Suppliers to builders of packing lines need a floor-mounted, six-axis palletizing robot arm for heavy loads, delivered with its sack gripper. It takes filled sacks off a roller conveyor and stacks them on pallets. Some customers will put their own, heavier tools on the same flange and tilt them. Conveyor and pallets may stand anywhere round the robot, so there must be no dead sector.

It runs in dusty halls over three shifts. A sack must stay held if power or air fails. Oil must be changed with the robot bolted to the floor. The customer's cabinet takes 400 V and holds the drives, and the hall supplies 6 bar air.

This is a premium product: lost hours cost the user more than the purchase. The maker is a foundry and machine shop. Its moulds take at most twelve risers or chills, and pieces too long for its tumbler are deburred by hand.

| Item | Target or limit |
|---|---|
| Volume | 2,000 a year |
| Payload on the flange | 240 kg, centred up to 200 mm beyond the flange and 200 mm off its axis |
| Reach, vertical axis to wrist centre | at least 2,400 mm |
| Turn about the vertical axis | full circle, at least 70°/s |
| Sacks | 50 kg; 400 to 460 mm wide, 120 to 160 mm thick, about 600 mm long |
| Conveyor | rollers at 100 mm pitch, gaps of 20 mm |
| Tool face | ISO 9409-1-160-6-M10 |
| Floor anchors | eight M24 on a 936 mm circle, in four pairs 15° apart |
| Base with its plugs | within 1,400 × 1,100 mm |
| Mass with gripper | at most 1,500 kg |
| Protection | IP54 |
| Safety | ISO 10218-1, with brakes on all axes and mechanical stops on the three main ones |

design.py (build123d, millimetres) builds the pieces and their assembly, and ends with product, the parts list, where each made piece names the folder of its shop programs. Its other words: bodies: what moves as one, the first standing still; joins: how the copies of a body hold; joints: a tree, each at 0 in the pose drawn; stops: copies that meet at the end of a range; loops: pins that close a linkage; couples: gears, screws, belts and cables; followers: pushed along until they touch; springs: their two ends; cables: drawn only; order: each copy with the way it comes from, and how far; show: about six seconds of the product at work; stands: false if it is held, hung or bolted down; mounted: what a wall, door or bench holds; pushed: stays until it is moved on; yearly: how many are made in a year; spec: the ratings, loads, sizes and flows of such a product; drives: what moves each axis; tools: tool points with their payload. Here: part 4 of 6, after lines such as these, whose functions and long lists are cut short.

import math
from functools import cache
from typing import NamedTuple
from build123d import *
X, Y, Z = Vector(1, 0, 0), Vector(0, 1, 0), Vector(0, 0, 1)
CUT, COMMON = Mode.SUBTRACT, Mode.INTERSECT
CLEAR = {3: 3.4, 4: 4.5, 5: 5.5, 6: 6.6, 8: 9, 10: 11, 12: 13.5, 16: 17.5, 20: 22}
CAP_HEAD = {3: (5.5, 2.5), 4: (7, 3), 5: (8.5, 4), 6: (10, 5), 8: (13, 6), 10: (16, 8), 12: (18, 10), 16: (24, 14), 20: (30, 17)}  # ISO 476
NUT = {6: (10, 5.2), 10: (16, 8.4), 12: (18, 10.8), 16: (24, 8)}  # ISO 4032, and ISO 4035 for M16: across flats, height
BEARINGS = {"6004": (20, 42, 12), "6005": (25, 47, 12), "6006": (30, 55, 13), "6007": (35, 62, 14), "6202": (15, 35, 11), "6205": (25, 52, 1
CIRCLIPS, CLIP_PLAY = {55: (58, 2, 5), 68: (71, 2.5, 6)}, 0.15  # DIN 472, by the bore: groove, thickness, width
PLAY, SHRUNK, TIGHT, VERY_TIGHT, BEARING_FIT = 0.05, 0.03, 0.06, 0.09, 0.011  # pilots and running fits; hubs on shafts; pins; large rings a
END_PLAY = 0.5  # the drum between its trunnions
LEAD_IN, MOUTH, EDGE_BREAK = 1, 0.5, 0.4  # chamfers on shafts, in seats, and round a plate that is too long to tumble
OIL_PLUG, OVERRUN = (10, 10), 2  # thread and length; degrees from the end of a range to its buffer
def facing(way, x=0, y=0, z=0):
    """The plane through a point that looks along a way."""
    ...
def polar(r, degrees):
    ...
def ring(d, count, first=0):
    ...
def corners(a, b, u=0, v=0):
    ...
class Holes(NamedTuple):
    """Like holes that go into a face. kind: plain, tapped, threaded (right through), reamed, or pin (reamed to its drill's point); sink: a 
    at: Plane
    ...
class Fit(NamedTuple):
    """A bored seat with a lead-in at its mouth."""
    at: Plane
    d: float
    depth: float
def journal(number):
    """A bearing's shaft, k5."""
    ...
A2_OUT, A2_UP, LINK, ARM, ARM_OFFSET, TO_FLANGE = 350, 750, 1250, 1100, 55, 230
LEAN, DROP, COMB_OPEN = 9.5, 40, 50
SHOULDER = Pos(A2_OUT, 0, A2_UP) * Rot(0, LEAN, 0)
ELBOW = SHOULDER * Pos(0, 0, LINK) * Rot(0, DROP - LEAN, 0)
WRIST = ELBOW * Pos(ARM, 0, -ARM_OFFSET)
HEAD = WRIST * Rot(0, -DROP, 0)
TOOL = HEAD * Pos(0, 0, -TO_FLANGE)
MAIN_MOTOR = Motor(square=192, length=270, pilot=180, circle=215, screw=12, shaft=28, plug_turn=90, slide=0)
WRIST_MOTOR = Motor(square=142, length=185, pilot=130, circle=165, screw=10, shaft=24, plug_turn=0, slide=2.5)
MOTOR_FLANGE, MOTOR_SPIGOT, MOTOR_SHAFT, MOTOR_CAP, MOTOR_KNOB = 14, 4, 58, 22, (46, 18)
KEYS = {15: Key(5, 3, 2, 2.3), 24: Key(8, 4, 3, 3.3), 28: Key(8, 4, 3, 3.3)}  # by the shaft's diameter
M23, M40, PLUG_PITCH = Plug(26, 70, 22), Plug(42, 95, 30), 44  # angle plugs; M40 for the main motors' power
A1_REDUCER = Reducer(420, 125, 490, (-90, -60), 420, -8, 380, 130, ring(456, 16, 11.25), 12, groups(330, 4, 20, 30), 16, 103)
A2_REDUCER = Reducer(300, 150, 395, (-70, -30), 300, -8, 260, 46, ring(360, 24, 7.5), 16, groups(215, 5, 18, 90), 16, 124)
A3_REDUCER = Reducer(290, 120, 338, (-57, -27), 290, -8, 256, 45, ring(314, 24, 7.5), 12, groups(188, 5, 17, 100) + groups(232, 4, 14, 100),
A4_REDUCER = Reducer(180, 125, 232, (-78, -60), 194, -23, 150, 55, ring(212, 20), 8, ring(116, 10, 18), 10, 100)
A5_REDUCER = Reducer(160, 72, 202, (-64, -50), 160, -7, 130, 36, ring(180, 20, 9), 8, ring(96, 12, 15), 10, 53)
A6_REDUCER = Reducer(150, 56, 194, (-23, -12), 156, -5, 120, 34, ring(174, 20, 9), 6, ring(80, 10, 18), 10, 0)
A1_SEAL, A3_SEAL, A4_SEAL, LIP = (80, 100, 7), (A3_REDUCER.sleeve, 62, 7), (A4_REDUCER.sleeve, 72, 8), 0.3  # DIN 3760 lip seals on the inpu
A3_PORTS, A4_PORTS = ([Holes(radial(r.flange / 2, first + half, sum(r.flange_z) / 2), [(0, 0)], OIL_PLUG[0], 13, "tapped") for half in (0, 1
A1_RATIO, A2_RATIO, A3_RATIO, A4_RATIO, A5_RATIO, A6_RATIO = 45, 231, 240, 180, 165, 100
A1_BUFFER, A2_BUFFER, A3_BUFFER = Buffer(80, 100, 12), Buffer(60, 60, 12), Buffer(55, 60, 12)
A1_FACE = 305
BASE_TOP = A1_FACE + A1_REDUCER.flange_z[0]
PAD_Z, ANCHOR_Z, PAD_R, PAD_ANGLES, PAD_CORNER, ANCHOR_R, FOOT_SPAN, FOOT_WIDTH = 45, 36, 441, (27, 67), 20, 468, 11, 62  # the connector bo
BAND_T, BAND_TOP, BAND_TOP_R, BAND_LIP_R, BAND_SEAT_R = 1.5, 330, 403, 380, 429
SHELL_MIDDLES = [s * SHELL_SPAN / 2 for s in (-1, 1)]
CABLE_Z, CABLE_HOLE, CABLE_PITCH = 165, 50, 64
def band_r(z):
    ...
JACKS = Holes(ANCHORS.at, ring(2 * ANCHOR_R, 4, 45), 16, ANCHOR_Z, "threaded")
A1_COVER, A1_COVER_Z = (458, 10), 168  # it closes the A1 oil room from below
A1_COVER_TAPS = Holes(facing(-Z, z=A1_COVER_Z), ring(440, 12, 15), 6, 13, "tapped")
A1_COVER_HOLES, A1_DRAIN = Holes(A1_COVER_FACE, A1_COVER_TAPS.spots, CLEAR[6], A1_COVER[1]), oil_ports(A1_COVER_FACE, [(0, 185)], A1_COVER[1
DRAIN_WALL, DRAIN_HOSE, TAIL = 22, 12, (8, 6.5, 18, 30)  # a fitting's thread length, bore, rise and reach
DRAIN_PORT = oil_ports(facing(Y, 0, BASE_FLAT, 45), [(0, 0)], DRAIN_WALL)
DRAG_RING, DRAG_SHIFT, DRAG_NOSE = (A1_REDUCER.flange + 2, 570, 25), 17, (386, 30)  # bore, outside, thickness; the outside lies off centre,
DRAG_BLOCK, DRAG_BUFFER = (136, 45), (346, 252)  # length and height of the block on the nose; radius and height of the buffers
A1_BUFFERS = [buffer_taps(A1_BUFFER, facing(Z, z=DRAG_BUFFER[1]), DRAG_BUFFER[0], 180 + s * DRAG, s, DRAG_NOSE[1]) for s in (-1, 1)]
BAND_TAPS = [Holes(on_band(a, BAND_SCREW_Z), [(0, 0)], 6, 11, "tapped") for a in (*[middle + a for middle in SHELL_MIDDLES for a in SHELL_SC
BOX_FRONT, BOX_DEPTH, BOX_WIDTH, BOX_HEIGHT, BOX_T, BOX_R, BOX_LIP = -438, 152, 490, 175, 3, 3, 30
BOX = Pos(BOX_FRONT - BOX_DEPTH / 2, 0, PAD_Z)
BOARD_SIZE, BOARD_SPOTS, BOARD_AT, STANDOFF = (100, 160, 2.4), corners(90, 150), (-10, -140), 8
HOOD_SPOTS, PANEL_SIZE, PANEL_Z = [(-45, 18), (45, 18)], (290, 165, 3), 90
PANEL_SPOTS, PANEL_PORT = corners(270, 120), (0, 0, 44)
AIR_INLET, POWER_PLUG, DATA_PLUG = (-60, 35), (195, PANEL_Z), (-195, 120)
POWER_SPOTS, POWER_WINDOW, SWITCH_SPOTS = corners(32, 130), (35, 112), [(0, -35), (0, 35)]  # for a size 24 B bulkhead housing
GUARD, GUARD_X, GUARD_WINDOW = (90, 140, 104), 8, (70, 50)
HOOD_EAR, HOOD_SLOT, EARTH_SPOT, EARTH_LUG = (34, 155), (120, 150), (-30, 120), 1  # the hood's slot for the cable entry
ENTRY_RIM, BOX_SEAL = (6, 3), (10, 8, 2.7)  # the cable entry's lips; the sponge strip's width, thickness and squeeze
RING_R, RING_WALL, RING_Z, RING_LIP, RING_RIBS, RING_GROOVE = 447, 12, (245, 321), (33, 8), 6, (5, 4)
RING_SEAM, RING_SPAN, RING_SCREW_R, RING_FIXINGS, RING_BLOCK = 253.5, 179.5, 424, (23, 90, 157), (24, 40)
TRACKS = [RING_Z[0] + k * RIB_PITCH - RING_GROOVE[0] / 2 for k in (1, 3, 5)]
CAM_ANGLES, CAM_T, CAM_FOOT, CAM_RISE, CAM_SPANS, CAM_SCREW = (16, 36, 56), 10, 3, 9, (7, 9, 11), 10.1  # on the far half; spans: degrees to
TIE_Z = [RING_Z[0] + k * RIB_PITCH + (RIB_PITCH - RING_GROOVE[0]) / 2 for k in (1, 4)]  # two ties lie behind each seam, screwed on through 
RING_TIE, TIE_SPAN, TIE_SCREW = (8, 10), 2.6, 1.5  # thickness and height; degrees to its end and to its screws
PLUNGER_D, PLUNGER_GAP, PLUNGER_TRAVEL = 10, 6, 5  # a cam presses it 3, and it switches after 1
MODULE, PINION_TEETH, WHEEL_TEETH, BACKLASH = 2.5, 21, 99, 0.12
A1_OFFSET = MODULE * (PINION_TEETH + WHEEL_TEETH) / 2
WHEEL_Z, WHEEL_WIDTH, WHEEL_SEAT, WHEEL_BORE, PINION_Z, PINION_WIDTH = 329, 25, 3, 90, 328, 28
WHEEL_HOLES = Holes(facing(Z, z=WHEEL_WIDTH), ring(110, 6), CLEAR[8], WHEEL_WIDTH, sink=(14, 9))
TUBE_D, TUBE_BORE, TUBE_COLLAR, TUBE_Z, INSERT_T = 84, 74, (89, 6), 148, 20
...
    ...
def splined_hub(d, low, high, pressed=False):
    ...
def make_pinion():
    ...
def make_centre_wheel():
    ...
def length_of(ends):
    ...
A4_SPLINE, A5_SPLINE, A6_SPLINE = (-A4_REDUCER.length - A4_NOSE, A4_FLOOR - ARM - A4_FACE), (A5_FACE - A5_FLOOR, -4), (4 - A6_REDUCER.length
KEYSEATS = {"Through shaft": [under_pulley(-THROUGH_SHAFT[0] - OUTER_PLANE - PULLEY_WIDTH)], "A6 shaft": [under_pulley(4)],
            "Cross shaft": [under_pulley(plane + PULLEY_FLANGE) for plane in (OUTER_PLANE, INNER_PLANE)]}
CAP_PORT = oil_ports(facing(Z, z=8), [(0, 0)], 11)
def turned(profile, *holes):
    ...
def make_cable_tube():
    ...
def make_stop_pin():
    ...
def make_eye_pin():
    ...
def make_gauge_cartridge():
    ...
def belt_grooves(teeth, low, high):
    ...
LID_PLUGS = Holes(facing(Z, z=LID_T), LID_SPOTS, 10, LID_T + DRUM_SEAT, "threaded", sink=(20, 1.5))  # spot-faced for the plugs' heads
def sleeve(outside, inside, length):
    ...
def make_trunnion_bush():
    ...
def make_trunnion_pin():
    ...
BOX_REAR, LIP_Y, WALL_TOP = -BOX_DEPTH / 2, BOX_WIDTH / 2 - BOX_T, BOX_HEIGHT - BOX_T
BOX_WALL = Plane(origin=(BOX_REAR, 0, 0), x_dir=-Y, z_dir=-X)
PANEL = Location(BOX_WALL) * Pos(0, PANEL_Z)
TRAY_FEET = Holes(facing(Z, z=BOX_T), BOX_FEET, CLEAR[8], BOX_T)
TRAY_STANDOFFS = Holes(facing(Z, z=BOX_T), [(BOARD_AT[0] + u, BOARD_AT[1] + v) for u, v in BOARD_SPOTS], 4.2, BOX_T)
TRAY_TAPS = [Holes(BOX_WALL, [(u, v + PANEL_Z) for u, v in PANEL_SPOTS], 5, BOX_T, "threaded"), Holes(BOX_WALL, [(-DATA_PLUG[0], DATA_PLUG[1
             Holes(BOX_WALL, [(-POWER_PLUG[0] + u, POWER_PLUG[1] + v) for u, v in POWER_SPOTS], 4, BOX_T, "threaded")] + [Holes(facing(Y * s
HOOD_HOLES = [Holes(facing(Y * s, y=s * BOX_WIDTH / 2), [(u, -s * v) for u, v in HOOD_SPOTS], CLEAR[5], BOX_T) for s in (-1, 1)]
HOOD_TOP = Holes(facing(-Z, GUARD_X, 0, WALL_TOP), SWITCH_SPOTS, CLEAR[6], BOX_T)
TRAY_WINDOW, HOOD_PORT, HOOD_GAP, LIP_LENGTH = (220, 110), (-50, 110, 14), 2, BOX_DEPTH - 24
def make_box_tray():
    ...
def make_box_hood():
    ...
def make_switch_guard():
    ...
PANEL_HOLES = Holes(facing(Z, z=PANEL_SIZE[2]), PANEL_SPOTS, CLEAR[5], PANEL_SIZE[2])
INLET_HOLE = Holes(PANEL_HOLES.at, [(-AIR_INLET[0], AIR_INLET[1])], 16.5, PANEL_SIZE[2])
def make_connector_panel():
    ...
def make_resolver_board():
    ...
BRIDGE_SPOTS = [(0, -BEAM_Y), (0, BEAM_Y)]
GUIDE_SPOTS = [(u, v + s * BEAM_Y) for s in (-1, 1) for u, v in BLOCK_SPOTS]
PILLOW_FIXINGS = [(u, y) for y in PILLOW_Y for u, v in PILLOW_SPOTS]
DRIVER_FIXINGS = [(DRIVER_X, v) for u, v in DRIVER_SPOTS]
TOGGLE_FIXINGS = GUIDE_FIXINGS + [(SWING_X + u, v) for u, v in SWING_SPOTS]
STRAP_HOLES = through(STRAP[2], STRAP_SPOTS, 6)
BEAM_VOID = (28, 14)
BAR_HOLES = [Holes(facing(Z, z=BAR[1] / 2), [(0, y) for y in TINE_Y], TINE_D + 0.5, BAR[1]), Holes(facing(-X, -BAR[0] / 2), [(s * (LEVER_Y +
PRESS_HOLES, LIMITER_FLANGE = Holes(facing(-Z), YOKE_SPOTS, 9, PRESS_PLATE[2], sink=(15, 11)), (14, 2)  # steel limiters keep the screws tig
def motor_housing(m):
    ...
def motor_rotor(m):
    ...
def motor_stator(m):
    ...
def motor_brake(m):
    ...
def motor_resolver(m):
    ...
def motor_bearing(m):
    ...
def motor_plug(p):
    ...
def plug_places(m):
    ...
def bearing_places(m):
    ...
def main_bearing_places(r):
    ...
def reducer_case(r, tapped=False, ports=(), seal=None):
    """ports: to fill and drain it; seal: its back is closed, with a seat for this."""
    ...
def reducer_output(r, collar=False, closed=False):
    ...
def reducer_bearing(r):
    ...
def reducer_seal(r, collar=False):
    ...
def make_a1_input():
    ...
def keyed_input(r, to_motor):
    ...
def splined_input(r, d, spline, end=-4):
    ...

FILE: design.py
def make_a4_input():
    with BuildPart() as part:
        add(splined_input(A4_REDUCER, OUTER_TUBE[0], A4_SPLINE, A4_INPUT_END))
        bore(A5_NEEDLES[0] + 3, -A4_REDUCER.length, 0)
        fit(Fit(facing(Z, z=A4_INPUT_END), A5_NEEDLES[1], A4_INPUT_END - A5_SEAL_Z))
    return part.part


def lip_seal(inside, outside, wide):
    """Its dry side is at z = 0."""
    r, rim, k = inside / 2, (outside + TIGHT) / 2, min((outside - inside) / 12, 1)
    return turned([(r + k, 0), (rim, 0), (rim, wide), (rim - 1.5 * k, wide), (rim - 1.5 * k, 1.5), (r + 3 * k, 1.5), (r + 2.5 * k, wide - 1), (r + k, wide - 1), (r - LIP, wide - 2.5), (r + k, wide - 4)])


# Bought: gears, belts, bearings, fasteners

def bevel_gear(shaft_d, bearing, splined=True):
    """A straight mitre gear, with its apex at the origin and a tooth toward +x."""
    pitch, hub, wide = BEVEL_MODULE * BEVEL_TEETH / 2, journal(bearing) / 2, BEARINGS[bearing][2]
    cone, k = pitch * 2 ** 0.5, 1 - BEVEL_FACE / (pitch * 2 ** 0.5)
    on_back = lambda r: (r / 2 ** 0.5, 2 * pitch - r / 2 ** 0.5)
    tip, flank = on_back(cone + BEVEL_MODULE), involute_gap(BEVEL_MODULE, BEVEL_TEETH * 2 ** 0.5, 0.25, over=0.5)
    gap = [Vector(on_back(r * math.cos(a))[0], s * r * math.sin(a), on_back(r * math.cos(a))[1]) for s, side in ((-1, flank[::-1]), (1, flank)) for r, a in side]
    with BuildPart() as cutter:
        loft([Face(Wire.make_polygon([p * f for p in gap])) for f in (0.55, 1.1)], ruled=True)
    with BuildPart() as part:
        spin([(0, BEVEL_FRONT), (2 * pitch * k - BEVEL_FRONT, BEVEL_FRONT), (tip[0] * k, tip[1] * k), tip, (2 * pitch - BEVEL_BACK, BEVEL_BACK), (hub, BEVEL_BACK), (hub, BEVEL_BACK + wide), (0, BEVEL_BACK + wide)])
        add([Rot(0, 0, (2 * n + 1) * HALF_TOOTH) * cutter.part for n in range(BEVEL_TEETH)], mode=CUT)
        if splined:
            splined_hub(shaft_d, BEVEL_FRONT, BEVEL_BACK + wide)
        else:
            flatted_bore(shaft_d, 0, BEVEL_BACK + wide)
            bore(shaft_d, BEVEL_BACK + wide - 2, BEVEL_BACK + wide)
    return part.part


def belt(centres, r, width):
    with BuildPart() as part:
        with BuildSketch():
            with Locations((centres / 2, 0)):
                SlotCenterToCenter(centres, 2 * (r + BELT_T))
                SlotCenterToCenter(centres, 2 * r, mode=CUT)
        extrude(amount=width)
    return part.part


def wrist_belt(span):
    """A belt whose upper strand the roller lifts."""
    rise = idler_rise(span)
    with BuildPart() as part:
        with BuildSketch():
            for r, mode in ((R24 + BELT_T, Mode.ADD), (R24, CUT)):
                a, b = polar(r, math.degrees(math.atan2(span / 2, rise)))
                with BuildLine():
                    Line((0, -r), (span, -r))
                    ThreePointArc((span, -r), (span + r, 0), (span + a, b))
                    Line((span + a, b), (span / 2 + a, rise + b))
                    ThreePointArc((span / 2 + a, rise + b), (span / 2, rise + r), (span / 2 - a, rise + b))
                    Line((span / 2 - a, rise + b), (-a, b))
                    ThreePointArc((-a, b), (-r, 0), (0, -r))
                make_face(mode=mode)
        extrude(amount=WRIST_BELT)
    return part.part


IDLER_FOOT, IDLER_RACE = INNER_PLANE + COVER_Y + PULLEY_FLANGE, (36, 5, 12)


def make_idler_hub():
    with BuildPart() as part:
        boss(IDLER_HUB, 0, IDLER_WIDTH)
        boss(*IDLER_RACE)
        studs(IDLER_POST, -IDLER_FOOT, 0, [(IDLER_THROW, 0)])
        drill(Holes(facing(Z, z=IDLER_WIDTH), [(IDLER_THROW, 0)], CLEAR[8], IDLER_WIDTH + IDLER_FOOT, sink=(14, IDLER_WIDTH + IDLER_FOOT - IDLER_GRIP)))
        hexagon(6, IDLER_WIDTH - 6, IDLER_WIDTH, facing(Z, -9), CUT)
    return part.part


def make_idler_roller():
    with BuildPart() as part:
        boss(2 * R24, 0, IDLER_WIDTH, bore=IDLER_HUB + 2 * PLAY)
        bore(IDLER_RACE[0] + 2 * PLAY, IDLER_RACE[1] - PLAY, IDLER_RACE[2] + PLAY)
        belt_grooves(SMALL_PULLEY.teeth, 0, IDLER_WIDTH)
    return part.part


def make_coupling():
    middle, length = A6_SHAFT_X[0] - COUPLING[1], length_of(COUPLING[1:])
    with BuildPart() as part:
        boss(COUPLING[0], 0, length)
        for d, low, high in ((WRIST_MOTOR.shaft, 0, middle), (SHAFT_D, middle, length)):
            bore(d - SHRUNK, low, high)
            keyway(d, low, high)
    return part.part


def needle_bearing(inside, outside, wide):
    """A drawn cup; its bore is that of its needles."""
    r = inside / 2 + 0.02
    return turned([(r + MOUTH, 0), *cup(outside + TIGHT, 0, wide, MOUTH)[1:-1], (r + MOUTH, wide), (r, wide - 1.5), (r, 1.5)])


def circlip(d):
    groove, thick, wide = CIRCLIPS[d]
    with BuildPart() as part:
        revolve(outline(corners(wide, thick, (groove - wide) / 2, thick / 2), Plane.XZ), Axis.Z, 325)
    return part.part


CORNER = 0.3


@cache
def inner_ring(number):
    inside, outside, wide = BEARINGS[number]
    bore_r, race = inside / 2, inside / 2 + 0.16 * (outside - inside)
    return turned([(bore_r + CORNER, 0), (race, 0), (race, wide), (bore_r + CORNER, wide), (bore_r, wide - CORNER), (bore_r, CORNER)])


@cache
def outer_ring(number):
    inside, outside, wide = BEARINGS[number]
    race, rim = inside / 2 + 0.16 * (outside - inside) + PLAY, outside / 2 - 0.16 * (outside - inside)
    return turned([(race, 0.3), (rim, 0.3), (rim, 0), *cup(outside, 0, wide, CORNER)[1:-1], (rim, wide), (rim, wide - 0.3), (race, wide - 0.3)])


@cache
def screw(standard, m, length):
    shank = [(0, -length), (m / 2 - 0.6, -length), (m / 2, 0.6 - length), (m / 2, 0)]
    head, key = CAP_HEAD[m]
    with BuildPart() as part:
        if standard == "ISO4762":
            spin([*shank, (head / 2, 0), (head / 2, 0.9 * m), (0.44 * head, m), (0, m)])
            hexagon(key, 0.45 * m, m, mode=CUT)
        elif standard == "ISO7380":
            spin([*shank, (0.875 * m, 0), (0.875 * m, 0.1 * m), (0.75 * m, 0.3 * m), (0.4 * m, 0.55 * m), (0, 0.55 * m)])
            hexagon(0.62 * m, 0.2 * m, m, mode=CUT)
        elif standard == "ISO4017":
            spin([*shank, (0, 0)])
            hexagon(1.5 * m, 0, 0.625 * m)
        else:
            spin([*shank, (0, 0)])
            if standard == "ISO4026":
                hexagon(m / 2, -0.5 * m, 0, mode=CUT)
    return part.part


@cache
def nut(m):
    flats_across, high = NUT[m]
    with BuildPart() as part:
        hexagon(flats_across, 0, high)
        spin([(m / 2, 0), (flats_across / 2, 0), (0.6 * flats_across, 0.12 * high), (0.6 * flats_across, 0.88 * high), (flats_across / 2, high), (m / 2, high)], mode=COMMON)
    return part.part


def lock_nut(m):
    flats_across, high = NUT[m]
    with BuildPart() as part:
        add(nut(m))
        spin([(m / 2, high), (0.47 * flats_across, high), (0.4 * flats_across, 1.2 * m), (m / 2, 1.2 * m)])
    return part.part


def parallel_key(d, length):
    with BuildPart() as part:
        with BuildSketch(facing(X, d / 2 - KEYS[d].sunk)):
            SlotOverall(length - PLAY, KEYS[d].width - PLAY / 2, rotation=90)
        extrude(amount=KEYS[d].sunk + KEYS[d].proud)
    return part.part


def make_limiter():
    (wide, thick), grip = LIMITER_FLANGE, PRESS_PLATE[2] - PRESS_HOLES.sink[1]
    return turned([(CLEAR[6] / 2, -grip), (PRESS_HOLES.d / 2, -grip), (PRESS_HOLES.d / 2, 0), (wide / 2, 0), (wide / 2, thick), (CLEAR[6] / 2, thick)])


def dowel(d, length):
    return turned(cup(d, 0, length))


# Bought: fittings, plugs and pneumatics

STUD = 12


def buffer(b):
    return turned([(0, -STUD), (b.thread / 2, -STUD), (b.thread / 2, 0), (b.d / 2, 0), (b.d / 2 - 2, b.high, 6), (0, b.high)])


def make_drain_tail():
    stud, passage, _, reach = TAIL
    with BuildPart() as part:
        boss(OIL_PLUG[0], -stud, 3)
        hexagon(14, 3, 9)
        boss(DRAIN_HOSE - 3, 9, reach)
        bore(passage, -stud, reach)
    return part.part


def make_drain_elbow():
    stud, passage, rise, reach = TAIL
    with BuildPart() as part:
        boss(OIL_PLUG[0], -stud, 0)
        slab(14, 14, 0, rise + 7, r=2)
        boss(DRAIN_HOSE - 3, 0, reach, facing(-Y, z=rise))
        bore(passage, -stud, rise + 4)
        bore(passage - 0.5, 0, reach, facing(-Y, z=rise))
    return part.part


def blind_plug(d, deep, hole=0):
    r = (d + VERY_TIGHT) / 2
    return turned([(hole / 2, -deep), (r - 1, -deep), (r, 1 - deep), (r, 0), (d / 2 + 6, 0), (d / 2 + 5, 4), (hole / 2, 6)])


def make_cable_insert():
    with BuildPart() as part:
        spin(cup(TUBE_BORE + 1, 0, INSERT_T))
        for u, v, d in BUNDLE:
            studs(d, 0, INSERT_T, [(u, v)], mode=CUT)
    return part.part


def make_cable_entry():
    (wide, high), (rim, lip), wall = HOOD_SLOT, ENTRY_RIM, facing(X, -BOX_REAR - BOX_T)
    with BuildPart() as part:
        for grow, foot, low, top in ((0, BOX_T, 0, BOX_T), (rim, BOX_T, BOX_T, BOX_T + lip), (rim, BOX_T + BOX_SEAL[0], -2 * lip, 0)):
            slab(wide + 2 * grow, high + grow - foot, low, top, wall, spots=[(0, (high + grow + foot) / 2)])
        for (y, z), (_, _, d) in zip(IN_BAND, BUNDLE):
            studs(d, -2 * lip, BOX_T + lip, [(y, CABLE_Z - PAD_Z + z)], wall, CUT)
    return part.part


def make_box_seal():
    wide, thick, squeeze = BOX_SEAL
    across, high = 2 * (LIP_Y + squeeze), WALL_TOP - BOX_T + 2 * squeeze
    with BuildPart() as part:
        slab(across, high, 0, thick, r=BOX_R + squeeze)
        slab(across - 2 * wide, high - 2 * wide, 0, thick, mode=CUT)
    return part.part


def make_beam_cap():
    with BuildPart() as part:
        slab(*BEAM, 0, 4, r=2)
        slab(*[size + TIGHT for size in BEAM_VOID], -10, 0)
    return part.part


def make_earth_lug():
    with BuildPart() as part:
        boss(12, 0, EARTH_LUG)
        slab(6, 14, 0, EARTH_LUG, spots=[(0, 7)])
        boss(EARTH_LEAD, 12, 24, facing(Y, z=3))
        bore(CLEAR[6], 0, EARTH_LUG)
    return part.part


def gland(d):
    with BuildPart() as part:
        slab(d + 36, d + 36, 0, GLAND_PLATE, r=8)
        spin([(0, 0), (d / 2 + 7, 0), (d / 2 + 7, GLAND_LENGTH - 30), (d / 2 + 9, GLAND_LENGTH - 30), (d / 2 + 9, GLAND_LENGTH - 6), (d / 2 + 6, GLAND_LENGTH), (0, GLAND_LENGTH)])
        bore(d + 2, 0, GLAND_LENGTH)
        studs(CLEAR[6], 0, GLAND_PLATE, GLAND_SPOTS(d), mode=CUT)
    return part.part


CLAMP_GRIP = 69


def make_conduit_clamp():
    with BuildPart() as part:
        extrude(outline([(-60, 0), (60, 0), (60, 72, 6), (30, 94, 30), (-30, 94, 30), (-60, 72, 6)], Plane.XZ), 17, both=True)
        bore(GLANDS[1][2] + 2, -20, 20, facing(Y, z=CONDUIT_RISE))
        drill(Holes(facing(Z, z=94), CLAMP_TAPS[0].spots, CLEAR[8], 94, sink=(15, 94 - CLAMP_GRIP)))
    return part.part


def make_inner_clamp():
    half, thick, high = INNER_CLAMP[0] / 2, *INNER_CLAMP[1:]
    with BuildPart() as part:
        extrude(outline([(-half, 0), (half, 0), (half, 72, 6), (24, high, 30), (-24, high, 30), (-half, 72, 6)], Plane.XZ), thick / 2, both=True)
        bore(GLANDS[0][2] + 2, -thick, thick, facing(Y, z=CONDUIT_RISE))
        drill(Holes(facing(Z, z=high), INNER_CLAMP_TAPS.spots, CLEAR[8], high, sink=(15, high - CLAMP_GRIP)))
    return part.part


def make_twin_clamp():
    with BuildPart() as part:
        extrude(outline([(-82, 0, 25), (88, 0, 25), (88, 92, 40), (-82, 84, 25)], Plane.YZ), 29, both=True)
        for y, (x, z, d) in zip(TWIN_CLAMP, GLANDS):
            bore(d + 2, -30, 30, facing(X, 0, y, CONDUIT_RISE))
        drill(Holes(facing(Z, z=96), ARM_PAD_TAPS.spots, CLEAR[8], 96, sink=(14, 96 - CLAMP_GRIP)))
    return part.part


def make_power_plug():
    with BuildPart() as part:
        slab(45, 140, 0, 5, r=4)
        slab(43, 116, 5, 32, r=5)
        slab(55, 30, 18, 46, r=4, spots=[(0, 38), (0, -38)])
        slab(43, 116, 32, 104, r=8, taper=3)
        boss(34, 104, 126)
        slab(POWER_WINDOW[0] - 2, POWER_WINDOW[1] - 4, -18, 0, r=3)
        studs(CLEAR[4], 0, 5, POWER_SPOTS, mode=CUT)
    return part.part


def elbow_fitting(d, rise, reach):
    with BuildPart() as part:
        boss(16, -STUD, 0)
        hexagon(d, 0, 8)
        boss(d - 4, 8, rise + d / 2)
        spin([(0, 0), (d / 2 - 4, 0), (d / 2 - 4, 20), (d / 2, 20), (d / 2, reach - 12), (d / 2 - 4, reach), (0, reach)], facing(-Y, z=rise))
    return part.part


SWITCH, PLUNGER_X = BOX * Pos(GUARD_X, 0, BOX_HEIGHT + BOX_T), -RING_R - PLUNGER_GAP


def make_range_switch():
    with BuildPart() as part:
        slab(66, 104, 0, 96, r=6, spots=[(-4, 0)])
        slab(GUARD_WINDOW[0] - 4, GUARD_WINDOW[1] - 4, 36, 105, facing(-X, z=GUARD[2] / 2 - BOX_T), r=6)
        for z in TRACKS:
            at = facing(X, PLUNGER_X - SWITCH.position.X, 0, z - SWITCH.position.Z)
            boss(PLUNGER_D + 6, -30, -12, at)
            bore(PLUNGER_D + 2 * PLAY, -30, 0, at)
            bore(PLUNGER_D + 3, -28 - PLUNGER_TRAVEL, -24, at)
        studs(6, 0, 14, SWITCH_SPOTS, mode=CUT)
    return part.part


def make_switch_plunger():
    r = PLUNGER_D / 2
    return turned([(0, -28), (r + 1, -28), (r + 1, -24), (r, -24), (r, 0, r - 1), (0, 0)])


def rail_section(at, grow=0):
    half, high = RAIL[1] / 2 + grow, RAIL[2]
    side = [(half, 0), (half, 7), (half - 3, 10), (half, 13), (half, high + grow)]
    return outline(side + [(-u, v) for u, v in reversed(side)], at)


def make_rail():
    with BuildPart() as part:
        extrude(rail_section(Plane.YZ), RAIL[0] / 2, both=True)
        drill(Holes(facing(Z, z=RAIL[2]), RAIL_SPOTS, CLEAR[5], RAIL[2], sink=(9.5, 8.5)))
    return part.part


def make_guide_block():
    with BuildPart() as part:
        slab(GUIDE_BLOCK[0] - 26, GUIDE_BLOCK[1], 4.6, GUIDE_BLOCK[2])
        slab(GUIDE_BLOCK[0], GUIDE_BLOCK[1] - 2, 5, GUIDE_BLOCK[2] - 1, r=2)
        extrude(rail_section(Plane.YZ, PLAY), RAIL[0], both=True, mode=CUT)
        studs(5, GUIDE_BLOCK[2] - 8, GUIDE_BLOCK[2], BLOCK_SPOTS, mode=CUT)
    return part.part


CYLINDER_BORE, CYLINDER_CAP, PISTON_LENGTH, PORTS = 40, 38, 30, [(20, 0), (162, 0)]


def make_width_cylinder():
    side, length = CYLINDER
    with BuildPart() as part:
        for low, high, inset in ((0, CYLINDER_CAP, 0), (CYLINDER_CAP, length - CYLINDER_CAP, 3), (length - CYLINDER_CAP, length, 0)):
            slab(side - inset, side, low, high, facing(X), r=6 + inset)
        bore(CYLINDER_BORE, CYLINDER_CAP - 8, CYLINDER_CAP - 8 + PISTON_LENGTH + WIDTH_STROKE, facing(X))
        bore(16 + PLAY, 0, CYLINDER_CAP, facing(X))
        studs(5, side / 2 - 9, side / 2, [(BRIDGE_X - CYLINDER_X + u, v) for u, v in CYLINDER_SPOTS], mode=CUT)
        studs(10, side / 2 - 10, side / 2, PORTS, mode=CUT)
    return part.part


ROD_SHOULDER = PIVOT_X + DRIVER_X + DRIVER[0] / 2 - CYLINDER_X


def make_width_piston():
    start, r = CYLINDER_CAP - 8, CYLINDER_BORE / 2 - PLAY
    with BuildPart() as part:
        spin([(0, ROD_SHOULDER - 34), (6, ROD_SHOULDER - 34), (6, ROD_SHOULDER), (8, ROD_SHOULDER), (8, start), (r, start), (r, start + PISTON_LENGTH), (0, start + PISTON_LENGTH)], facing(X))
    return part.part


def make_flow_valve():
    with BuildPart() as part:
        boss(10, -8, 0)
        slab(26, 24, 0, 28, r=5)
        boss(14, 28, 40)
        boss(13, 0, 30, facing(Y, z=15))
    return part.part


SWING_CAP, SWING_PISTON, SWING_ROD, SWING_SHOULDER = 16, 20, 12, SLIDER_X + SLIDER[1] - SWING_X


def make_swing_cylinder():
    side, length = SWING_CYLINDER
    with BuildPart() as part:
        slab(side, side, 0, length, facing(X), r=4)
        bore(CYLINDER_BORE, SWING_CAP, SWING_CAP + SWING_PISTON + SWING_STROKE, facing(X))
        bore(SWING_ROD + PLAY, 0, SWING_CAP, facing(X))
        studs(6, -side / 2, 12 - side / 2, SWING_SPOTS, mode=CUT)
        studs(10, side / 2 - 10, side / 2, [(x, 0) for x in SWING_PORTS], facing(-Y), CUT)
    return part.part


def make_swing_piston():
    r, end = CYLINDER_BORE / 2 - PLAY, SWING_SHOULDER - 16
    with BuildPart() as part:
        spin([(0, end), (5, end), (5, SWING_SHOULDER), (SWING_ROD / 2, SWING_SHOULDER), (SWING_ROD / 2, SWING_CAP), (r, SWING_CAP), (r, SWING_CAP + SWING_PISTON), (0, SWING_CAP + SWING_PISTON)], facing(X))
    return part.part


def make_locking_ring():
    with BuildPart() as part:
        boss(LOCK_D + SHRUNK, 0, LEVER_T, bore=SWING_SHAFT[0] - SHRUNK)
        studs(9, LEVER_T, LEVER_T + 5, ring(34, 8))
    return part.part


PRESS_RODS = [(0, -44), (0, 44)]


def make_press_cylinder():
    with BuildPart() as part:
        slab(*PRESS_BODY[:2], -PRESS_BODY[2], 0, r=4)
        slab(4, 5, -PRESS_BODY[2], 0, spots=corners(36, PRESS_BODY[1]), mode=CUT)
        studs(16 + PLAY, -PRESS_BODY[2], -20, PRESS_RODS, mode=CUT)
        bore(CYLINDER_BORE, -20 - PISTON_LENGTH - PRESS_STROKE, -20)
        bore(16 + PLAY, -PRESS_BODY[2], -20)
        studs(6, -13, 0, PRESS_SPOTS, mode=CUT)
        studs(10, PRESS_BODY[0] / 2 - 10, PRESS_BODY[0] / 2, PRESS_PORTS, facing(X), CUT)
    return part.part


def make_press_yoke():
    low = PRESS_Z - BEAM_TOP
    with BuildPart() as part:
        slab(*PRESS_YOKE[:2], low, low + PRESS_YOKE[2], r=4)
        studs(16, low, -22, PRESS_RODS + [(0, 0)])
        boss(CYLINDER_BORE - 2 * PLAY, -20 - PISTON_LENGTH, -20)
        studs(6, low, low + PRESS_YOKE[2], YOKE_SPOTS, mode=CUT)
    return part.part


def make_valve_block():
    with BuildPart() as part:
        slab(*VALVES[:2], 0, 11, r=2)
        slab(20, VALVES[1] - 4, 11, VALVES[2], r=2, spots=[(x, 0) for x in (-22, 0, 22)])
        studs(CLEAR[5], 0, 11, VALVE_SPOTS, mode=CUT)
    return part.part


# Where the pieces go

def seat(way, x=0, y=0, z=0, turn=0):
    return Location(facing(way, x, y, z)) * Rot(0, 0, turn)


def within(frames, places):
    return [frame * place for frame in (frames if isinstance(frames, list) else [frames]) for place in places]


def spotted(frames, spots, z=0, way=Z):
    return within(frames, [Pos(u, v, z) * seat(way) for u, v in spots])


WHEEL_TURN = Rot(0, 0, 90 - 180 / WHEEL_TEETH)
WHEEL = Pos(0, 0, WHEEL_Z - WHEEL_SEAT) * WHEEL_TURN
MAIN_ROTORS = [seat(Z, 0, A1_OFFSET, A1_MOTOR_Z, -90), seat(Y, A2_OUT, A2_MOTOR_Y, A2_UP), ELBOW * seat(Y, y=A3_MOTOR_Y)]
MAIN_MOTORS = [place * Rot(0, 0, turn) for place, turn in zip(MAIN_ROTORS, (0, 180, 180))]
WRIST_MOTORS = [ELBOW * seat(-X, ARM_REAR, 0, z) for z in WRIST_MOTOR_Z]
REDUCERS = {  # sizes, ratio, kilograms of case, output, input, each main bearing and seal, where the case and the output lie
    "A1": (A1_REDUCER, A1_RATIO, (24, 66, 6.5, 2, 0.15), Pos(0, 0, A1_FACE), Pos(0, 0, A1_FACE)),
    "A2": (A2_REDUCER, A2_RATIO, (24, 40, 1.8, 1.7, 0.1), seat(-Y, A2_OUT, A2_FACE, A2_UP), SHOULDER * seat(-Y, y=A2_FACE, turn=180)),
    "A3": (A3_REDUCER, A3_RATIO, (12, 33, 3, 1.1, 0.09), ELBOW * seat(-Y, y=A3_FACE), SHOULDER * seat(-Y, 0, A3_FACE, LINK)),
    "A4": (A4_REDUCER, A4_RATIO, (7, 12, 1.5, 0.5, 0.1), WRIST * seat(X, A4_FACE), WRIST * seat(X, A4_FACE)),
    "A5": (A5_REDUCER, A5_RATIO, (3.3, 5.2, 0.45, 0.27, 0.04), WRIST * seat(-Y, y=A5_FACE), HEAD * seat(-Y, y=A5_FACE)),
    "A6": (A6_REDUCER, A6_RATIO, (2.6, 3.6, 0.3, 0.2, 0.03), HEAD * seat(-Z, z=-A6_FACE), HEAD * seat(-Z, z=-A6_FACE))}
CASE, OUTPUT = ({axis: row[k] for axis, row in REDUCERS.items()} for k in (3, 4))


def along_a4(x):
    return ELBOW * seat(X, x, 0, -ARM_OFFSET)


MOTOR_PULLEYS = [ELBOW * seat(X, plane - lag, 0, z) for plane, lag, z in zip((A4_PLANE, A5_PLANE), (MOTOR_PULLEY.toothed[0] + 2, MOTOR_PULLEY.toothed[0]), WRIST_MOTOR_Z)]
A5_CROSSING, A6_CROSSING = (WRIST * seat(-Y, x, turn=HALF_TOOTH) for x in (A5_CROSS, A6_CROSS))
A5_FEED, A6_FEED, HINGE_LINE, SPINDLE = WRIST * seat(-X, A5_CROSS), WRIST * seat(-X, A6_CROSS), HEAD * seat(-Y), HEAD * seat(-Z, turn=HALF_TOOTH)
SMALL_PULLEYS = [crossing * seat(-Z, z=plane + PULLEY_FLANGE + PULLEY_WIDTH) for crossing, plane in ((A5_CROSSING, OUTER_PLANE), (A6_CROSSING, INNER_PLANE))] + [
    WRIST * seat(-Y, y=-OUTER_PLANE)]  # each belt has a flange at either edge
COVER = WRIST * seat(-Y, y=COVER_Y)
IDLERS = [WRIST * seat(-Y, x / 2, -plane - PULLEY_FLANGE, idler_rise(-x), turn) for (x, plane), turn in zip(WRIST_BELTS, (180, 0))]

A1_COVER_AT, A5_CAP, A4_CAP = Pos(0, 0, A1_COVER_Z - A1_COVER[1]), WRIST * seat(Y, y=A5_FACE + A5_REDUCER.length), CASE["A4"] * seat(-Z, z=-A4_REDUCER.length)
FRONT_LID, REAR_LID = DRUM * seat(Z, z=DRUM_ENDS[1]), DRUM * seat(-Z, z=DRUM_ENDS[0])
GUIDE_AT = FRONT_LID * Pos(0, 0, LID_T + NOSE_LENGTH - ROD_GUIDE[2])
TIE_ROD, TIE_PROUD = 610, 13
RINGS, SHELLS = [Rot(0, 0, RING_SEAM + half) for half in (0, 180)], [Rot(0, 0, middle) for middle in SHELL_MIDDLES]
DRAIN_ELBOW, DRAIN_TAIL = A1_COVER_AT * seat(-Z, *A1_DRAIN.spots[0]), DRAIN_PORT.seats(1 - DRAIN_WALL)[0] * seat(-Z)
SIDES = [TOOL, TOOL * Rot(0, 0, 180)]
CARRIAGES = within(SIDES, [Pos(PIVOT_X, 0, CARRIAGE_TOP - CARRIAGE[2])])
PIVOTS = within(SIDES, [Pos(PIVOT_X, 0, PIVOT_Z)])
COMBS = within(PIVOTS, [Rot(0, -COMB_OPEN, 0)])
SLIDERS, CRANK_PINS = within(PIVOTS, [Pos(SLIDER_X, 0, TOGGLE)]), within(COMBS, [Pos(CRANK, 0, 0)])
TOGGLE_EYES_AT = [eye for pair in zip(SLIDERS, CRANK_PINS) for eye in pair]
DECK_AT, PRESS_AT, BOARD = TOOL * Pos(0, 0, BEAM_TOP), TOOL * Pos(0, 0, PRESS_Z - PRESS_PLATE[2]), BOX * Pos(*BOARD_AT, STANDOFF)
POWER_SOCKET, EARTH = BOX * Location(BOX_WALL) * Pos(-POWER_PLUG[0], POWER_PLUG[1]), BOX * Pos(*EARTH_SPOT, BOX_T)
INSERT_Z = A1_MOTOR_Z + TUBE_COLLAR[1] - INSERT_T

PLACES = {
    "Band": SHELLS,
    "Band lip": within(SHELLS, [Pos(0, 0, BAND_TOP - BAND_T)]),
    "Cam ring": RINGS,
    "Ring tie": within(RINGS, [Rot(0, 0, SEAM_ANGLE) * Pos(0, 0, z - RING_TIE[1] / 2) for z in TIE_Z]),
    "Range cam": within(RINGS[1], [Rot(0, 0, a) * Pos(0, 0, z - CAM_T / 2) for a, z in zip(CAM_ANGLES, TRACKS)]),
    "Switch plunger": [seat(X, PLUNGER_X, 0, z) for z in TRACKS],
    "Band grommet": [seat(-X, -band_r(CABLE_Z - CABLE_HOLE / 2 - 6) - BAND_T, s * CABLE_PITCH / 2, CABLE_Z) for s in (-1, 1)],
    "Earth nut": [EARTH, EARTH * Pos(0, 0, NUT[6][1] + 2 * EARTH_LUG)],
    "Earth lug": [EARTH * seat(Z, z=NUT[6][1]), EARTH * seat(Z, z=NUT[6][1] + EARTH_LUG, turn=180), *[frame * Location(taps.at) * Rot(0, 0, -90) for frame, taps in ((Location(), COLUMN_EARTH), (ELBOW, ARM_EARTH))]],
    "Ring block": within(RINGS, [Rot(0, 0, a) * Pos(RING_SCREW_R, 0, RING_Z[1]) for a in RING_FIXINGS]),
    "Gauge cartridge": A1_GAUGE.seats() + A2_GAUGE.seats() + within(ELBOW, A3_GAUGE.seats()),
    **{name: [frame * taps.seats()[0] for taps in pair] for name, frame, pair in (("A1 buffer", Location(), A1_BUFFERS), ("A2 buffer", Location(), A2_BUFFERS), ("Buffer", ELBOW, A3_BUFFERS))},
    "Box seal": within(BOX, [seat(X, x, 0, BOX_HEIGHT / 2) for x in (BOX_REAR + BOX_T, -BOX_REAR - BOX_T - BOX_SEAL[1])]),
    "Trunnion clip": [Location(clip.at) for clip in TRUNNION_CLIPS],
    "Trunnion bush": [seat(way, *(TRUNNION + way * (TRUNNION_SPAN - BUSH[2]))) for way in (Y, -Y)],
    "Trunnion pin": [seat(way, *(TRUNNION + way * (TRUNNION_SPAN + END_PLAY))) for way in (Y, -Y)],
    "Bracket dowel": SHELF_PINS.seats(-15),
    "Conduit clamp": [SHOULDER * Location(taps.at) for taps in CLAMP_TAPS],
    "Inner clamp": [SHOULDER * Location(INNER_CLAMP_TAPS.at)],
    "Guide bush": within(GUIDE_AT, [Pos(0, 0, ROD_GUIDE[2] - GUIDE[1]), Pos(0, 0, 0)]),
    "Tie rod": spotted(FRONT_LID, TIE_SPOTS, LID_T + TIE_PROUD),
    "Tie nut": spotted([FRONT_LID, REAR_LID], TIE_SPOTS, LID_T),
    **{f"{size} motor {part}": motors for size, motors in (("Main", MAIN_MOTORS), ("Wrist", WRIST_MOTORS)) for part in ("housing", "stator", "brake", "resolver")},
    "Main motor rotor": MAIN_ROTORS,
    "Wrist motor rotor": WRIST_MOTORS,
    "Main motor bearing": within(MAIN_MOTORS, bearing_places(MAIN_MOTOR)),
    "Wrist motor bearing": within(WRIST_MOTORS, bearing_places(WRIST_MOTOR)),
    "Main motor power plug": within(MAIN_MOTORS, plug_places(MAIN_MOTOR)[:1]),
    "Main motor plug": within(MAIN_MOTORS, plug_places(MAIN_MOTOR)[1:]),
    "Wrist motor plug": within(WRIST_MOTORS, plug_places(WRIST_MOTOR)),
    **{f"{axis} main bearing": within(output, main_bearing_places(r)) for axis, (r, _, _, _, output) in REDUCERS.items()},
    "Motor pulley": MOTOR_PULLEYS,
    "Arm belt": [along_a4(A4_PLANE) * Rot(0, 0, 90), along_a4(A5_PLANE + 1) * Rot(0, 0, -90)],
    "Cross shaft": [A5_CROSSING, A6_CROSSING],
    "Small pulley": SMALL_PULLEYS,
    "Pulley key": within(SMALL_PULLEYS, [Pos(0, 0, PULLEY_WIDTH / 2)]) + [along_a4(A6_SHAFT_X[0] + sum(KEYSEATS["A6 shaft"][0]) / 2)],
    **dict.fromkeys(("Idler hub", "Idler roller"), IDLERS),
    "Cover dowel": within(WRIST, BODY_DOWELS.seats(-BODY_DOWELS.depth)),
    "A5 tube": within(along_a4(STEADY_X), [seat(Z * s, z=s * STEADY[1] / 2) for s in (-1, 1)]),
    "Cross seal": within([A5_CROSSING, A6_CROSSING], [seat(-Z, z=CROSS_BEARING - 1)]),
    "Bearing clip": [WRIST * Location(FEED_CLIP.at), HEAD * Location(SPINDLE_CLIP.at)],
    "Bevel gear": [A5_CROSSING, A6_CROSSING],
    "Splined bevel gear": [A6_FEED, SPINDLE],
    "Hollow bevel gear": [A5_FEED, HINGE_LINE],
    "Lock nut": [place * seat(-Z) for place in within(BOX * PANEL, INLET_HOLE.seats(-PANEL_SIZE[2])) + within(BOX, TRAY_TAPS[1].seats(-BOX_T))],
    "Standoff": spotted(BOX, TRAY_STANDOFFS.spots),
    "Riser": within(SIDES, [Pos(0, -BEAM_Y, -ADAPTER_PLATE - RISER[1])]),
    "Beam": within(SIDES, [Pos(0, -BEAM_Y, BEAM_TOP - BEAM[1] / 2)]),
    "Strap": within(SIDES, [seat(-Y, 0, -PLATE_SIZE[1] / 2, BEAM_TOP - DECK / 2)]),
    "Rail": spotted(SIDES, [(RAIL_X, v) for u, v in BRIDGE_SPOTS], BEAM_BOTTOM, -Z),
    "Guide block": spotted(SIDES, [(PIVOT_X, v) for u, v in BRIDGE_SPOTS], BEAM_BOTTOM, -Z),
    "Bridge": within(SIDES, [Pos(BRIDGE_X, 0, BEAM_TOP)]),
    **dict.fromkeys(("Width cylinder", "Width piston"), within(SIDES, [Pos(CYLINDER_X, 0, CYLINDER_Z)])),
    "Flow valve": spotted(SIDES, [(CYLINDER_X + u, v) for u, v in PORTS], BEAM_TOP) + within(DECK_AT, [seat(X, PRESS_BODY[0] / 2, *port) for port in PRESS_PORTS])
    + within(PIVOTS, [seat(-Y, SWING_X + x, -SWING_CYLINDER[0] / 2, TOGGLE) for x in SWING_PORTS]),
    "Carriage plate": CARRIAGES,
    "Driver": within(CARRIAGES, [seat(X, DRIVER_X - DRIVER[0] / 2, 0, CARRIAGE[2])]),
    "Piston nut": within(SIDES, [seat(-X, PIVOT_X + DRIVER_X - DRIVER[0] / 2, 0, CYLINDER_Z)]),
    "Pillow block": within(PIVOTS, [Rot(0, 0, turn) * seat(-Y, y=PILLOW[1] / 2 - y) for y in PILLOW_Y[2:] for turn in (0, 180)]),
    **dict.fromkeys(("Swing cylinder", "Swing piston"), within(PIVOTS, [Pos(SWING_X, 0, TOGGLE)])),
    "Slider guide": within(CARRIAGES, [Pos(0, 0, CARRIAGE[2])]),
    "Slider": SLIDERS,
    "Toggle link": within(SLIDERS, [seat(-Y, y=y, turn=-TOGGLE_ANGLE) for y in (-LEVER_T / 2 - TOGGLE_GAP, LEVER_T / 2 + TOGGLE_GAP + TOGGLE_T)]),
    "Toggle pin": within(TOGGLE_EYES_AT, [seat(Y, y=-TOGGLE_PIN[1] / 2)]),
    "Toggle bush": within(TOGGLE_EYES_AT, [seat(Y, y=-LEVER_T / 2)]),
    "Crank": within(COMBS, [seat(-Y, y=LEVER_T / 2)]),
    "Limiter": within(PRESS_AT, PRESS_HOLES.seats()),
    "Swing shaft": within(COMBS, [seat(Y, y=-SWING_SHAFT[1] / 2)]),
    "Thrust collar": within(COMBS, [seat(Y * s, y=s * COLLAR_Y) for s in (-1, 1)]),
    "Lever": within(COMBS, [seat(-Y, y=y) for y in (-LEVER_Y, LEVER_Y + LEVER_T)]),
    "Locking ring": within(COMBS, [*(seat(Y * s, y=s * LEVER_Y) for s in (-1, 1)), seat(-Y, y=LEVER_T / 2)]),
    "Comb bar": within(COMBS, [Pos(TINE_X, 0, z) for z in BAR_Z]),
    "Tine": within(COMBS, [Pos(0, y, 0) for y in TINE_Y]),
    "Tine nut": within(COMBS, [Pos(TINE_X, y, z) for z in (BAR_Z[0] - BAR[1] / 2 - NUT[10][1], BAR_Z[0] + BAR[1] / 2) for y in TINE_Y]),
}
PLACES["Beam cap"] = within(PLACES["Beam"], [seat(X * s, s * BEAM_LENGTH / 2) for s in (-1, 1)])

BEARING_SEATS = {  # number: place, and the pieces that hold the outer and the inner ring
    "6004": [(block * Pos(0, 0, PILLOW[1] - BEARINGS["6004"][2]), f"Pillow block-{k + 1}", f"Swing shaft-{k // 4 + 1}") for k, block in enumerate(PLACES["Pillow block"])],
    "6005": [(HINGE_LINE * Pos(0, 0, HOLLOW_BEARING), "Head trunnion-1", "Hollow shaft-1")],
    "6006": [(place * Pos(0, 0, BEVEL_BACK), holder, f"Splined bevel gear-{k + 1}") for k, (place, holder) in enumerate(zip(PLACES["Splined bevel gear"], ("Wrist body-1", "Swivel head-1")))],
    "6007": [(A5_FEED * Pos(0, 0, BEVEL_BACK), "Wrist body-1", "Hollow bevel gear-1"), (HINGE_LINE * Pos(0, 0, BEVEL_BACK), "Swivel head-1", "Hollow bevel gear-2"),
             *[(place * Pos(0, 0, CROSS_BEARING), "Wrist body-1", f"Cross shaft-{k + 1}") for k, place in enumerate(PLACES["Cross shaft"])]],
    "6202": [(COVER * Pos(0, 0, COVER_FIT.at.origin.Z), "Wrist cover-1", "Through shaft-1")],
    "6205": [(place * Pos(0, 0, BEVEL_BACK), "Wrist body-1", f"Bevel gear-{k + 1}") for k, place in enumerate(PLACES["Bevel gear"])],
    "6813": [(HINGE_LINE * Pos(0, 0, -COVER_Y - BEARINGS["6813"][2]), "Wrist body-1", "Head trunnion-1"), (along_a4(WEB_X[0]), "Arm-1", "A4 pulley-1")],
    "6910": [(along_a4(A4_PLANE), "A4 pulley-1", "A5 pulley-1")]}
PLACES |= {f"Bearing {number} {ring_name} ring": [row[0] for row in rows] for number, rows in BEARING_SEATS.items() for ring_name in ("outer", "inner")}


def case_seats(axis, side=1):
    r = REDUCERS[axis][0]
    return spotted(CASE[axis], r.case_spots, r.flange_z[side > 0], Z * side)


def output_seats(axis):
    r = REDUCERS[axis][0]
    return spotted(OUTPUT[axis], r.output_spots, -r.output_grip, -Z)


SET_SCREW = 10


def on_key(frames, d, z):
    return within(frames, [seat(X, d / 2 + KEYS[d].proud + SET_SCREW, 0, z)])


CAP, BUTTON = "ISO4762", "ISO7380"
SCREWS = {  # standard, thread, length, seats; all but the jack, earth and bonding screws go in with threadlocker, and the oil plugs with thread sealant
    "Jack screw": ("ISO4017", 16, 35, JACKS.seats()),
    "Band screw": (BUTTON, 6, 10, [taps.seats(BAND_T)[0] for taps in BAND_TAPS]),
    "A1 case screw": (CAP, 12, 50, case_seats("A1")),
    "A1 output screw": (CAP, 16, 130, output_seats("A1")),
    "A1 cover screw": (CAP, 6, 20, A1_COVER_TAPS.seats(A1_COVER[1])),
    "Oil plug": ("ISO4026", *OIL_PLUG, [frame * place for frame, ports in ((Location(), [A1_FILLER, A2_PORTS, DRAIN_PORT]), (CASE["A3"], A3_PORTS), (CASE["A4"], A4_PORTS),
                                                                           (WRIST, [BODY_PORT]), (A5_CAP, [CAP_PORT]), (HEAD, [HEAD_PORT])) for port in ports for place in port.seats(-0.5)]),
    "Wheel screw": (CAP, 8, 25, within(WHEEL, WHEEL_HOLES.seats())),
    "Ring screw": (CAP, 6, 30, spotted(RINGS, RING_HOLES.spots, RING_Z[1] - RING_LIP[1], -Z)),
    "Seam screw": (BUTTON, 4, 20, within(RINGS, [holes.seats()[0] for holes in SEAM_HOLES])),
    "Cam screw": (BUTTON, 4, 14, within(PLACES["Range cam"], [holes.seats()[0] for holes in CAM_HOLES])),
    "Earth screw": ("ISO4017", 6, 16, [EARTH * seat(-Z, z=-BOX_T)]),
    "Bonding screw": (CAP, 6, 10, COLUMN_EARTH.seats(EARTH_LUG) + within(ELBOW, ARM_EARTH.seats(EARTH_LUG))),
    "Guard screw": (BUTTON, 8, 16, GUARD_TAPS.seats(GAUGE_GUARD_T)),
    "Gland screw": (CAP, 6, 16, [place for taps in GLAND_TAPS for place in taps.seats(GLAND_PLATE)]),
    "Main motor screw": (CAP, 12, 30, spotted(MAIN_MOTORS, ring(MAIN_MOTOR.circle, 4, 45), MOTOR_FLANGE)),
    "Wrist motor screw": (CAP, 10, 30, spotted(WRIST_MOTORS, ring(WRIST_MOTOR.circle, 4, 45), MOTOR_FLANGE)),
    "A2 case screw": (CAP, 16, 70, A2_RING.seats()),
    "A2 output screw": (CAP, 16, 150, output_seats("A2")),
    "Bracket screw": (CAP, 16, 100, SHELF_HOLES.seats()),
    "Piston screw": (CAP, 20, 50, [DRUM * seat(-Z, z=PISTON_Z)]),
    "Keeper screw": (CAP, 6, 20, within(SHOULDER, KEEPER_TAP.seats(PIN_HEAD[1]))),
    "Lid plug": (BUTTON, 10, 12, within(REAR_LID, LID_PLUGS.seats())),
    "Link plug": (BUTTON, 10, 12, within(SHOULDER, PLUG_TAPS.seats())),
    "Arm plug": (BUTTON, 10, 12, within(ELBOW, ARM_PLUGS.seats())),
    "Clamp screw": (CAP, 8, 80, spotted(PLACES["Conduit clamp"], CLAMP_TAPS[0].spots, CLAMP_GRIP) + within(SHOULDER, INNER_CLAMP_TAPS.seats(CLAMP_GRIP)) + within(ELBOW, ARM_PAD_TAPS.seats(CLAMP_GRIP))),
    "A3 case screw": (CAP, 12, 50, case_seats("A3")),
    "A3 output screw": (CAP, 12, 60, within(SHOULDER, LINK_HOLES.seats())),
    "A4 case screw": (CAP, 8, 35, case_seats("A4")),
    "Wrist screw": (CAP, 8, 130, within(WRIST * seat(X, HOUSING_X), HOUSING_HOLES.seats())),
    "A4 output screw": (CAP, 10, 120, output_seats("A4")),
    "Adapter screw": (CAP, 8, 30, within(OUTPUT["A4"], ADAPTER_HOLES.seats())),
    "A5 case screw": (CAP, 8, 30, case_seats("A5", side=-1)),
    "A5 output screw": (CAP, 10, 70, output_seats("A5")),
    "Cover screw": (CAP, 6, 45, within(COVER, COVER_HOLES.seats())),
    "Retainer screw": (BUTTON, 6, 12, within(WRIST, RETAINER_TAPS.seats(RETAINER[2]))),
    "A5 idler screw": (CAP, 8, 45, [WRIST * IDLER_TAPS.seats(IDLER_GRIP + OUTER_PLANE - INNER_PLANE)[0]]),
    "A6 idler screw": (CAP, 8, 25, [WRIST * IDLER_TAPS.seats(IDLER_GRIP)[1]]),
    "A6 case screw": (CAP, 6, 25, case_seats("A6")),
    "Flange screw": (CAP, 10, 20, within(TOOL, FLANGE_HOLES.seats())),
    "Set screw": ("ISO4026", 5, SET_SCREW, on_key(MOTOR_PULLEYS, WRIST_MOTOR.shaft, MOTOR_PULLEY.screw_z) + on_key(SMALL_PULLEYS, SHAFT_D, SMALL_PULLEY.screw_z)),
    "Tray screw": (CAP, 8, 16, within(BOX, TRAY_FEET.seats())),
    "Board screw": (CAP, 3, 6, spotted(BOARD, BOARD_SPOTS, BOARD_SIZE[2])),
    "Hood screw": (BUTTON, 5, 8, within(BOX, [place for holes in HOOD_HOLES for place in holes.seats()])),
    "Panel screw": (BUTTON, 5, 8, within(BOX * PANEL, PANEL_HOLES.seats())),
    "Plug screw": (CAP, 4, 10, spotted(POWER_SOCKET, POWER_SPOTS, 5)),
    "Switch screw": (CAP, 6, 16, within(BOX, HOOD_TOP.seats())),
    "Tool screw": (CAP, 10, 35, within(TOOL, FLANGE_TAPS.seats(ADAPTER_PLATE))),

    "Frame screw": (CAP, 8, 90, spotted(TOOL, FRAME_SPOTS)),
    "Strap screw": (CAP, 6, 12, within(PLACES["Strap"], STRAP_HOLES.seats())),
    "Valve screw": (CAP, 5, 20, spotted(DECK_AT, VALVE_SPOTS, DECK + 11)),
    "Press screw": (CAP, 6, 20, spotted(DECK_AT, PRESS_SPOTS, DECK)),
    "Press plate screw": (CAP, 6, 30, within(PRESS_AT, PRESS_HOLES.seats(LIMITER_FLANGE[1]))),
    "Rail screw": (CAP, 5, 20, spotted(PLACES["Rail"], RAIL_SPOTS, RAIL[2] - 8.5)),
    "Bridge screw": (CAP, 8, 30, spotted(PLACES["Bridge"], BRIDGE_SPOTS, BRIDGE[2])),
    "Cylinder screw": (CAP, 5, 16, spotted(PLACES["Bridge"], CYLINDER_SPOTS, BRIDGE[2])),
    "Block screw": (CAP, 5, 16, spotted(CARRIAGES, GUIDE_SPOTS, 0, -Z)),
    "Carriage screw": (CAP, 6, 20, spotted(CARRIAGES, PILLOW_FIXINGS, CARRIAGE[2])),
    "Toggle screw": (CAP, 6, 20, spotted(CARRIAGES, TOGGLE_FIXINGS, 0, -Z)),
    "Driver screw": (CAP, 8, 25, spotted(CARRIAGES, DRIVER_FIXINGS, 0, -Z)),
    "Bar screw": (CAP, 6, 35, within(PLACES["Comb bar"], BAR_HOLES[1].seats())),
}
PLACES |= {name: row[3] for name, row in SCREWS.items()}


def laid(name, piece=None):
    """A piece at each of its places."""
    return [place * (piece or screw(*SCREWS[name][:3])) for place in PLACES[name]]


if __name__ == "__main__":
    assembly = Compound(children=[
        Location() * make_base(),  # Base-1
        *laid("Band", make_band()),  # Band
        *laid("Band lip", make_band_lip()),  # Band lip
        Location() * make_band_plate(),  # Band plate-1
        *laid("Jack screw"),  # Jack screw
        *laid("Band screw"),  # Band screw
        BOX * make_box_tray(),  # Box tray-1
        BOX * make_box_hood(),  # Box hood-1
        BOX * make_cable_entry(),  # Cable entry-1
        *laid("Box seal", make_box_seal()),  # Box seal
        BOX * PANEL * make_connector_panel(),  # Connector panel-1
        BOX * PANEL * Pos(*PANEL_PORT[:2], PANEL_SIZE[2]) * blind_plug(PANEL_PORT[2], 6),  # Panel plug-1
        BOX * PANEL * INLET_HOLE.seats()[0] * elbow_fitting(24, 26, 60),  # Air inlet-1
        BOX * TRAY_TAPS[1].seats()[0] * elbow_fitting(32, 30, 80),  # Data plug-1
        *laid("Lock nut", nut(16)),  # Lock nut
        POWER_SOCKET * make_power_plug(),  # Power plug-1
        BOARD * make_resolver_board(),  # Resolver board-1
        *laid("Standoff", sleeve(4.2, 3, STANDOFF)),  # Standoff
        BOX * Pos(*HOOD_PORT[:2], BOX_HEIGHT) * blind_plug(HOOD_PORT[2], 6, hole=7),  # Grommet-1
        BOX * Pos(GUARD_X, 0, BOX_HEIGHT) * make_switch_guard(),  # Switch guard-1
        SWITCH * make_range_switch(),  # Range switch-1
        *laid("Switch plunger", make_switch_plunger()),  # Switch plunger
        *laid("Band grommet", blind_plug(CABLE_HOLE, 14, hole=CABLE_HOLE - 4)),  # Band grommet
        *laid("Earth screw"),  # Earth screw
        *laid("Earth nut", nut(6)),  # Earth nut
        *laid("Earth lug", make_earth_lug()),  # Earth lug
        *laid("Bonding screw"),  # Bonding screw
        *laid("Tray screw"),  # Tray screw
        *laid("Board screw"),  # Board screw
        *laid("Hood screw"),  # Hood screw
        *laid("Panel screw"),  # Panel screw
        *laid("Plug screw"),  # Plug screw
        *laid("Switch screw"),  # Switch screw

        CASE["A1"] * reducer_case(A1_REDUCER),  # A1 reducer case-1
        CASE["A1"] * reducer_seal(A1_REDUCER),  # A1 shaft seal-1
        OUTPUT["A1"] * reducer_output(A1_REDUCER),  # A1 reducer output-1
        *laid("A1 main bearing", reducer_bearing(A1_REDUCER)),  # A1 main bearing
        CASE["A1"] * WHEEL_TURN * make_a1_input(),  # A1 reducer input-1
        WHEEL * make_centre_wheel(),  # Centre wheel-1
        MAIN_ROTORS[0] * Pos(0, 0, PINION_Z - A1_MOTOR_Z) * make_pinion(),  # Pinion-1
        *laid("A1 case screw"),  # A1 case screw
        *laid("A1 output screw"),  # A1 output screw
        *laid("Wheel screw"),  # Wheel screw
        A1_COVER_AT * make_a1_cover(),  # A1 cover-1
        A1_COVER_AT * Pos(0, 0, A1_COVER[1] - A1_SEAL[2]) * lip_seal(*A1_SEAL),  # A1 tube seal-1
        *laid("A1 cover screw"),  # A1 cover screw
        *laid("Oil plug"),  # Oil plug
        DRAIN_ELBOW * make_drain_elbow(),  # Drain elbow-1
        DRAIN_TAIL * make_drain_tail(),  # Drain tail-1
        Pos(0, 0, BASE_TOP) * make_drag_ring(),  # Drag ring-1
        Pos(-DRAG_NOSE[0], 0, BASE_TOP + DRAG_RING[2] + DRAG_BLOCK[1] / 2) * make_drag_block(),  # Drag block-1
        Location(STOP_PIN_SEAT.at) * Pos(0, 0, -STOP_PIN_SEAT.depth) * make_stop_pin(),  # Stop pin-1
        Location() * make_column(),  # Column-1
        Pos(0, 0, TUBE_Z) * make_cable_tube(),  # Cable tube-1
        Pos(0, 0, INSERT_Z) * make_cable_insert(),  # Cable insert-1
        *laid("Cam ring", make_cam_ring()),  # Cam ring
        *laid("Ring tie", make_ring_tie()),  # Ring tie
        *laid("Seam screw"),  # Seam screw
        *laid("Range cam", make_range_cam()),  # Range cam
        *laid("Cam screw"),  # Cam screw
        *laid("Ring block", make_ring_block()),  # Ring block
        *laid("Ring screw"),  # Ring screw
        *laid("Gauge cartridge", make_gauge_cartridge()),  # Gauge cartridge
        *laid("A1 buffer", buffer(A1_BUFFER)),  # A1 buffer
        *laid("A2 buffer", buffer(A2_BUFFER)),  # A2 buffer
        *laid("Buffer", buffer(A3_BUFFER)),  # Buffer
        Location(GUARD_TAPS.at) * make_gauge_guard(),  # Gauge guard-1
        *laid("Guard screw"),  # Guard screw
        Location(GLAND_TAPS[0].at) * gland(GLANDS[0][2]),  # Inner gland-1
        Location(GLAND_TAPS[1].at) * gland(GLANDS[1][2]),  # Outer gland-1
        *laid("Gland screw"),  # Gland screw

        *laid("Main motor housing", motor_housing(MAIN_MOTOR)),  # Main motor housing
        *laid("Main motor stator", motor_stator(MAIN_MOTOR)),  # Main motor stator
        *laid("Main motor rotor", motor_rotor(MAIN_MOTOR)),  # Main motor rotor
        *laid("Main motor brake", motor_brake(MAIN_MOTOR)),  # Main motor brake
        *laid("Main motor resolver", motor_resolver(MAIN_MOTOR)),  # Main motor resolver
        *laid("Main motor bearing", motor_bearing(MAIN_MOTOR)),  # Main motor bearing
        *laid("Main motor power plug", motor_plug(M40)),  # Main motor power plug
        *laid("Main motor plug", motor_plug(M23)),  # Main motor plug
        *laid("Main motor screw"),  # Main motor screw

        CASE["A2"] * reducer_case(A2_REDUCER, tapped=True),  # A2 reducer case-1
        CASE["A2"] * reducer_seal(A2_REDUCER),  # A2 shaft seal-1
        OUTPUT["A2"] * reducer_output(A2_REDUCER),  # A2 reducer output-1
        *laid("A2 main bearing", reducer_bearing(A2_REDUCER)),  # A2 main bearing
        CASE["A2"] * keyed_input(A2_REDUCER, A2_MOTOR_Y - A2_FACE),  # A2 reducer input-1
        *laid("A2 case screw"),  # A2 case screw
        *laid("A2 output screw"),  # A2 output screw
        SHOULDER * make_link_arm(),  # Link arm-1
        *laid("Link plug"),  # Link plug
        *laid("Conduit clamp", make_conduit_clamp()),  # Conduit clamp
        *laid("Inner clamp", make_inner_clamp()),  # Inner clamp
        *laid("Clamp screw"),  # Clamp screw
        SHOULDER * seat(-Y, LUG[0], PIN_Y[0], LUG[1]) * make_eye_pin(),  # Eye pin-1
        *laid("Keeper screw"),  # Keeper screw

        Location() * make_bracket(),  # Bracket-1
        *laid("Bracket dowel", dowel(SHELF_PINS.d, 30)),  # Bracket dowel
        *laid("Bracket screw"),  # Bracket screw
        *laid("Trunnion bush", make_trunnion_bush()),  # Trunnion bush
        *laid("Trunnion pin", make_trunnion_pin()),  # Trunnion pin
        *laid("Trunnion clip", circlip(TRUNNION_PIN[0])),  # Trunnion clip
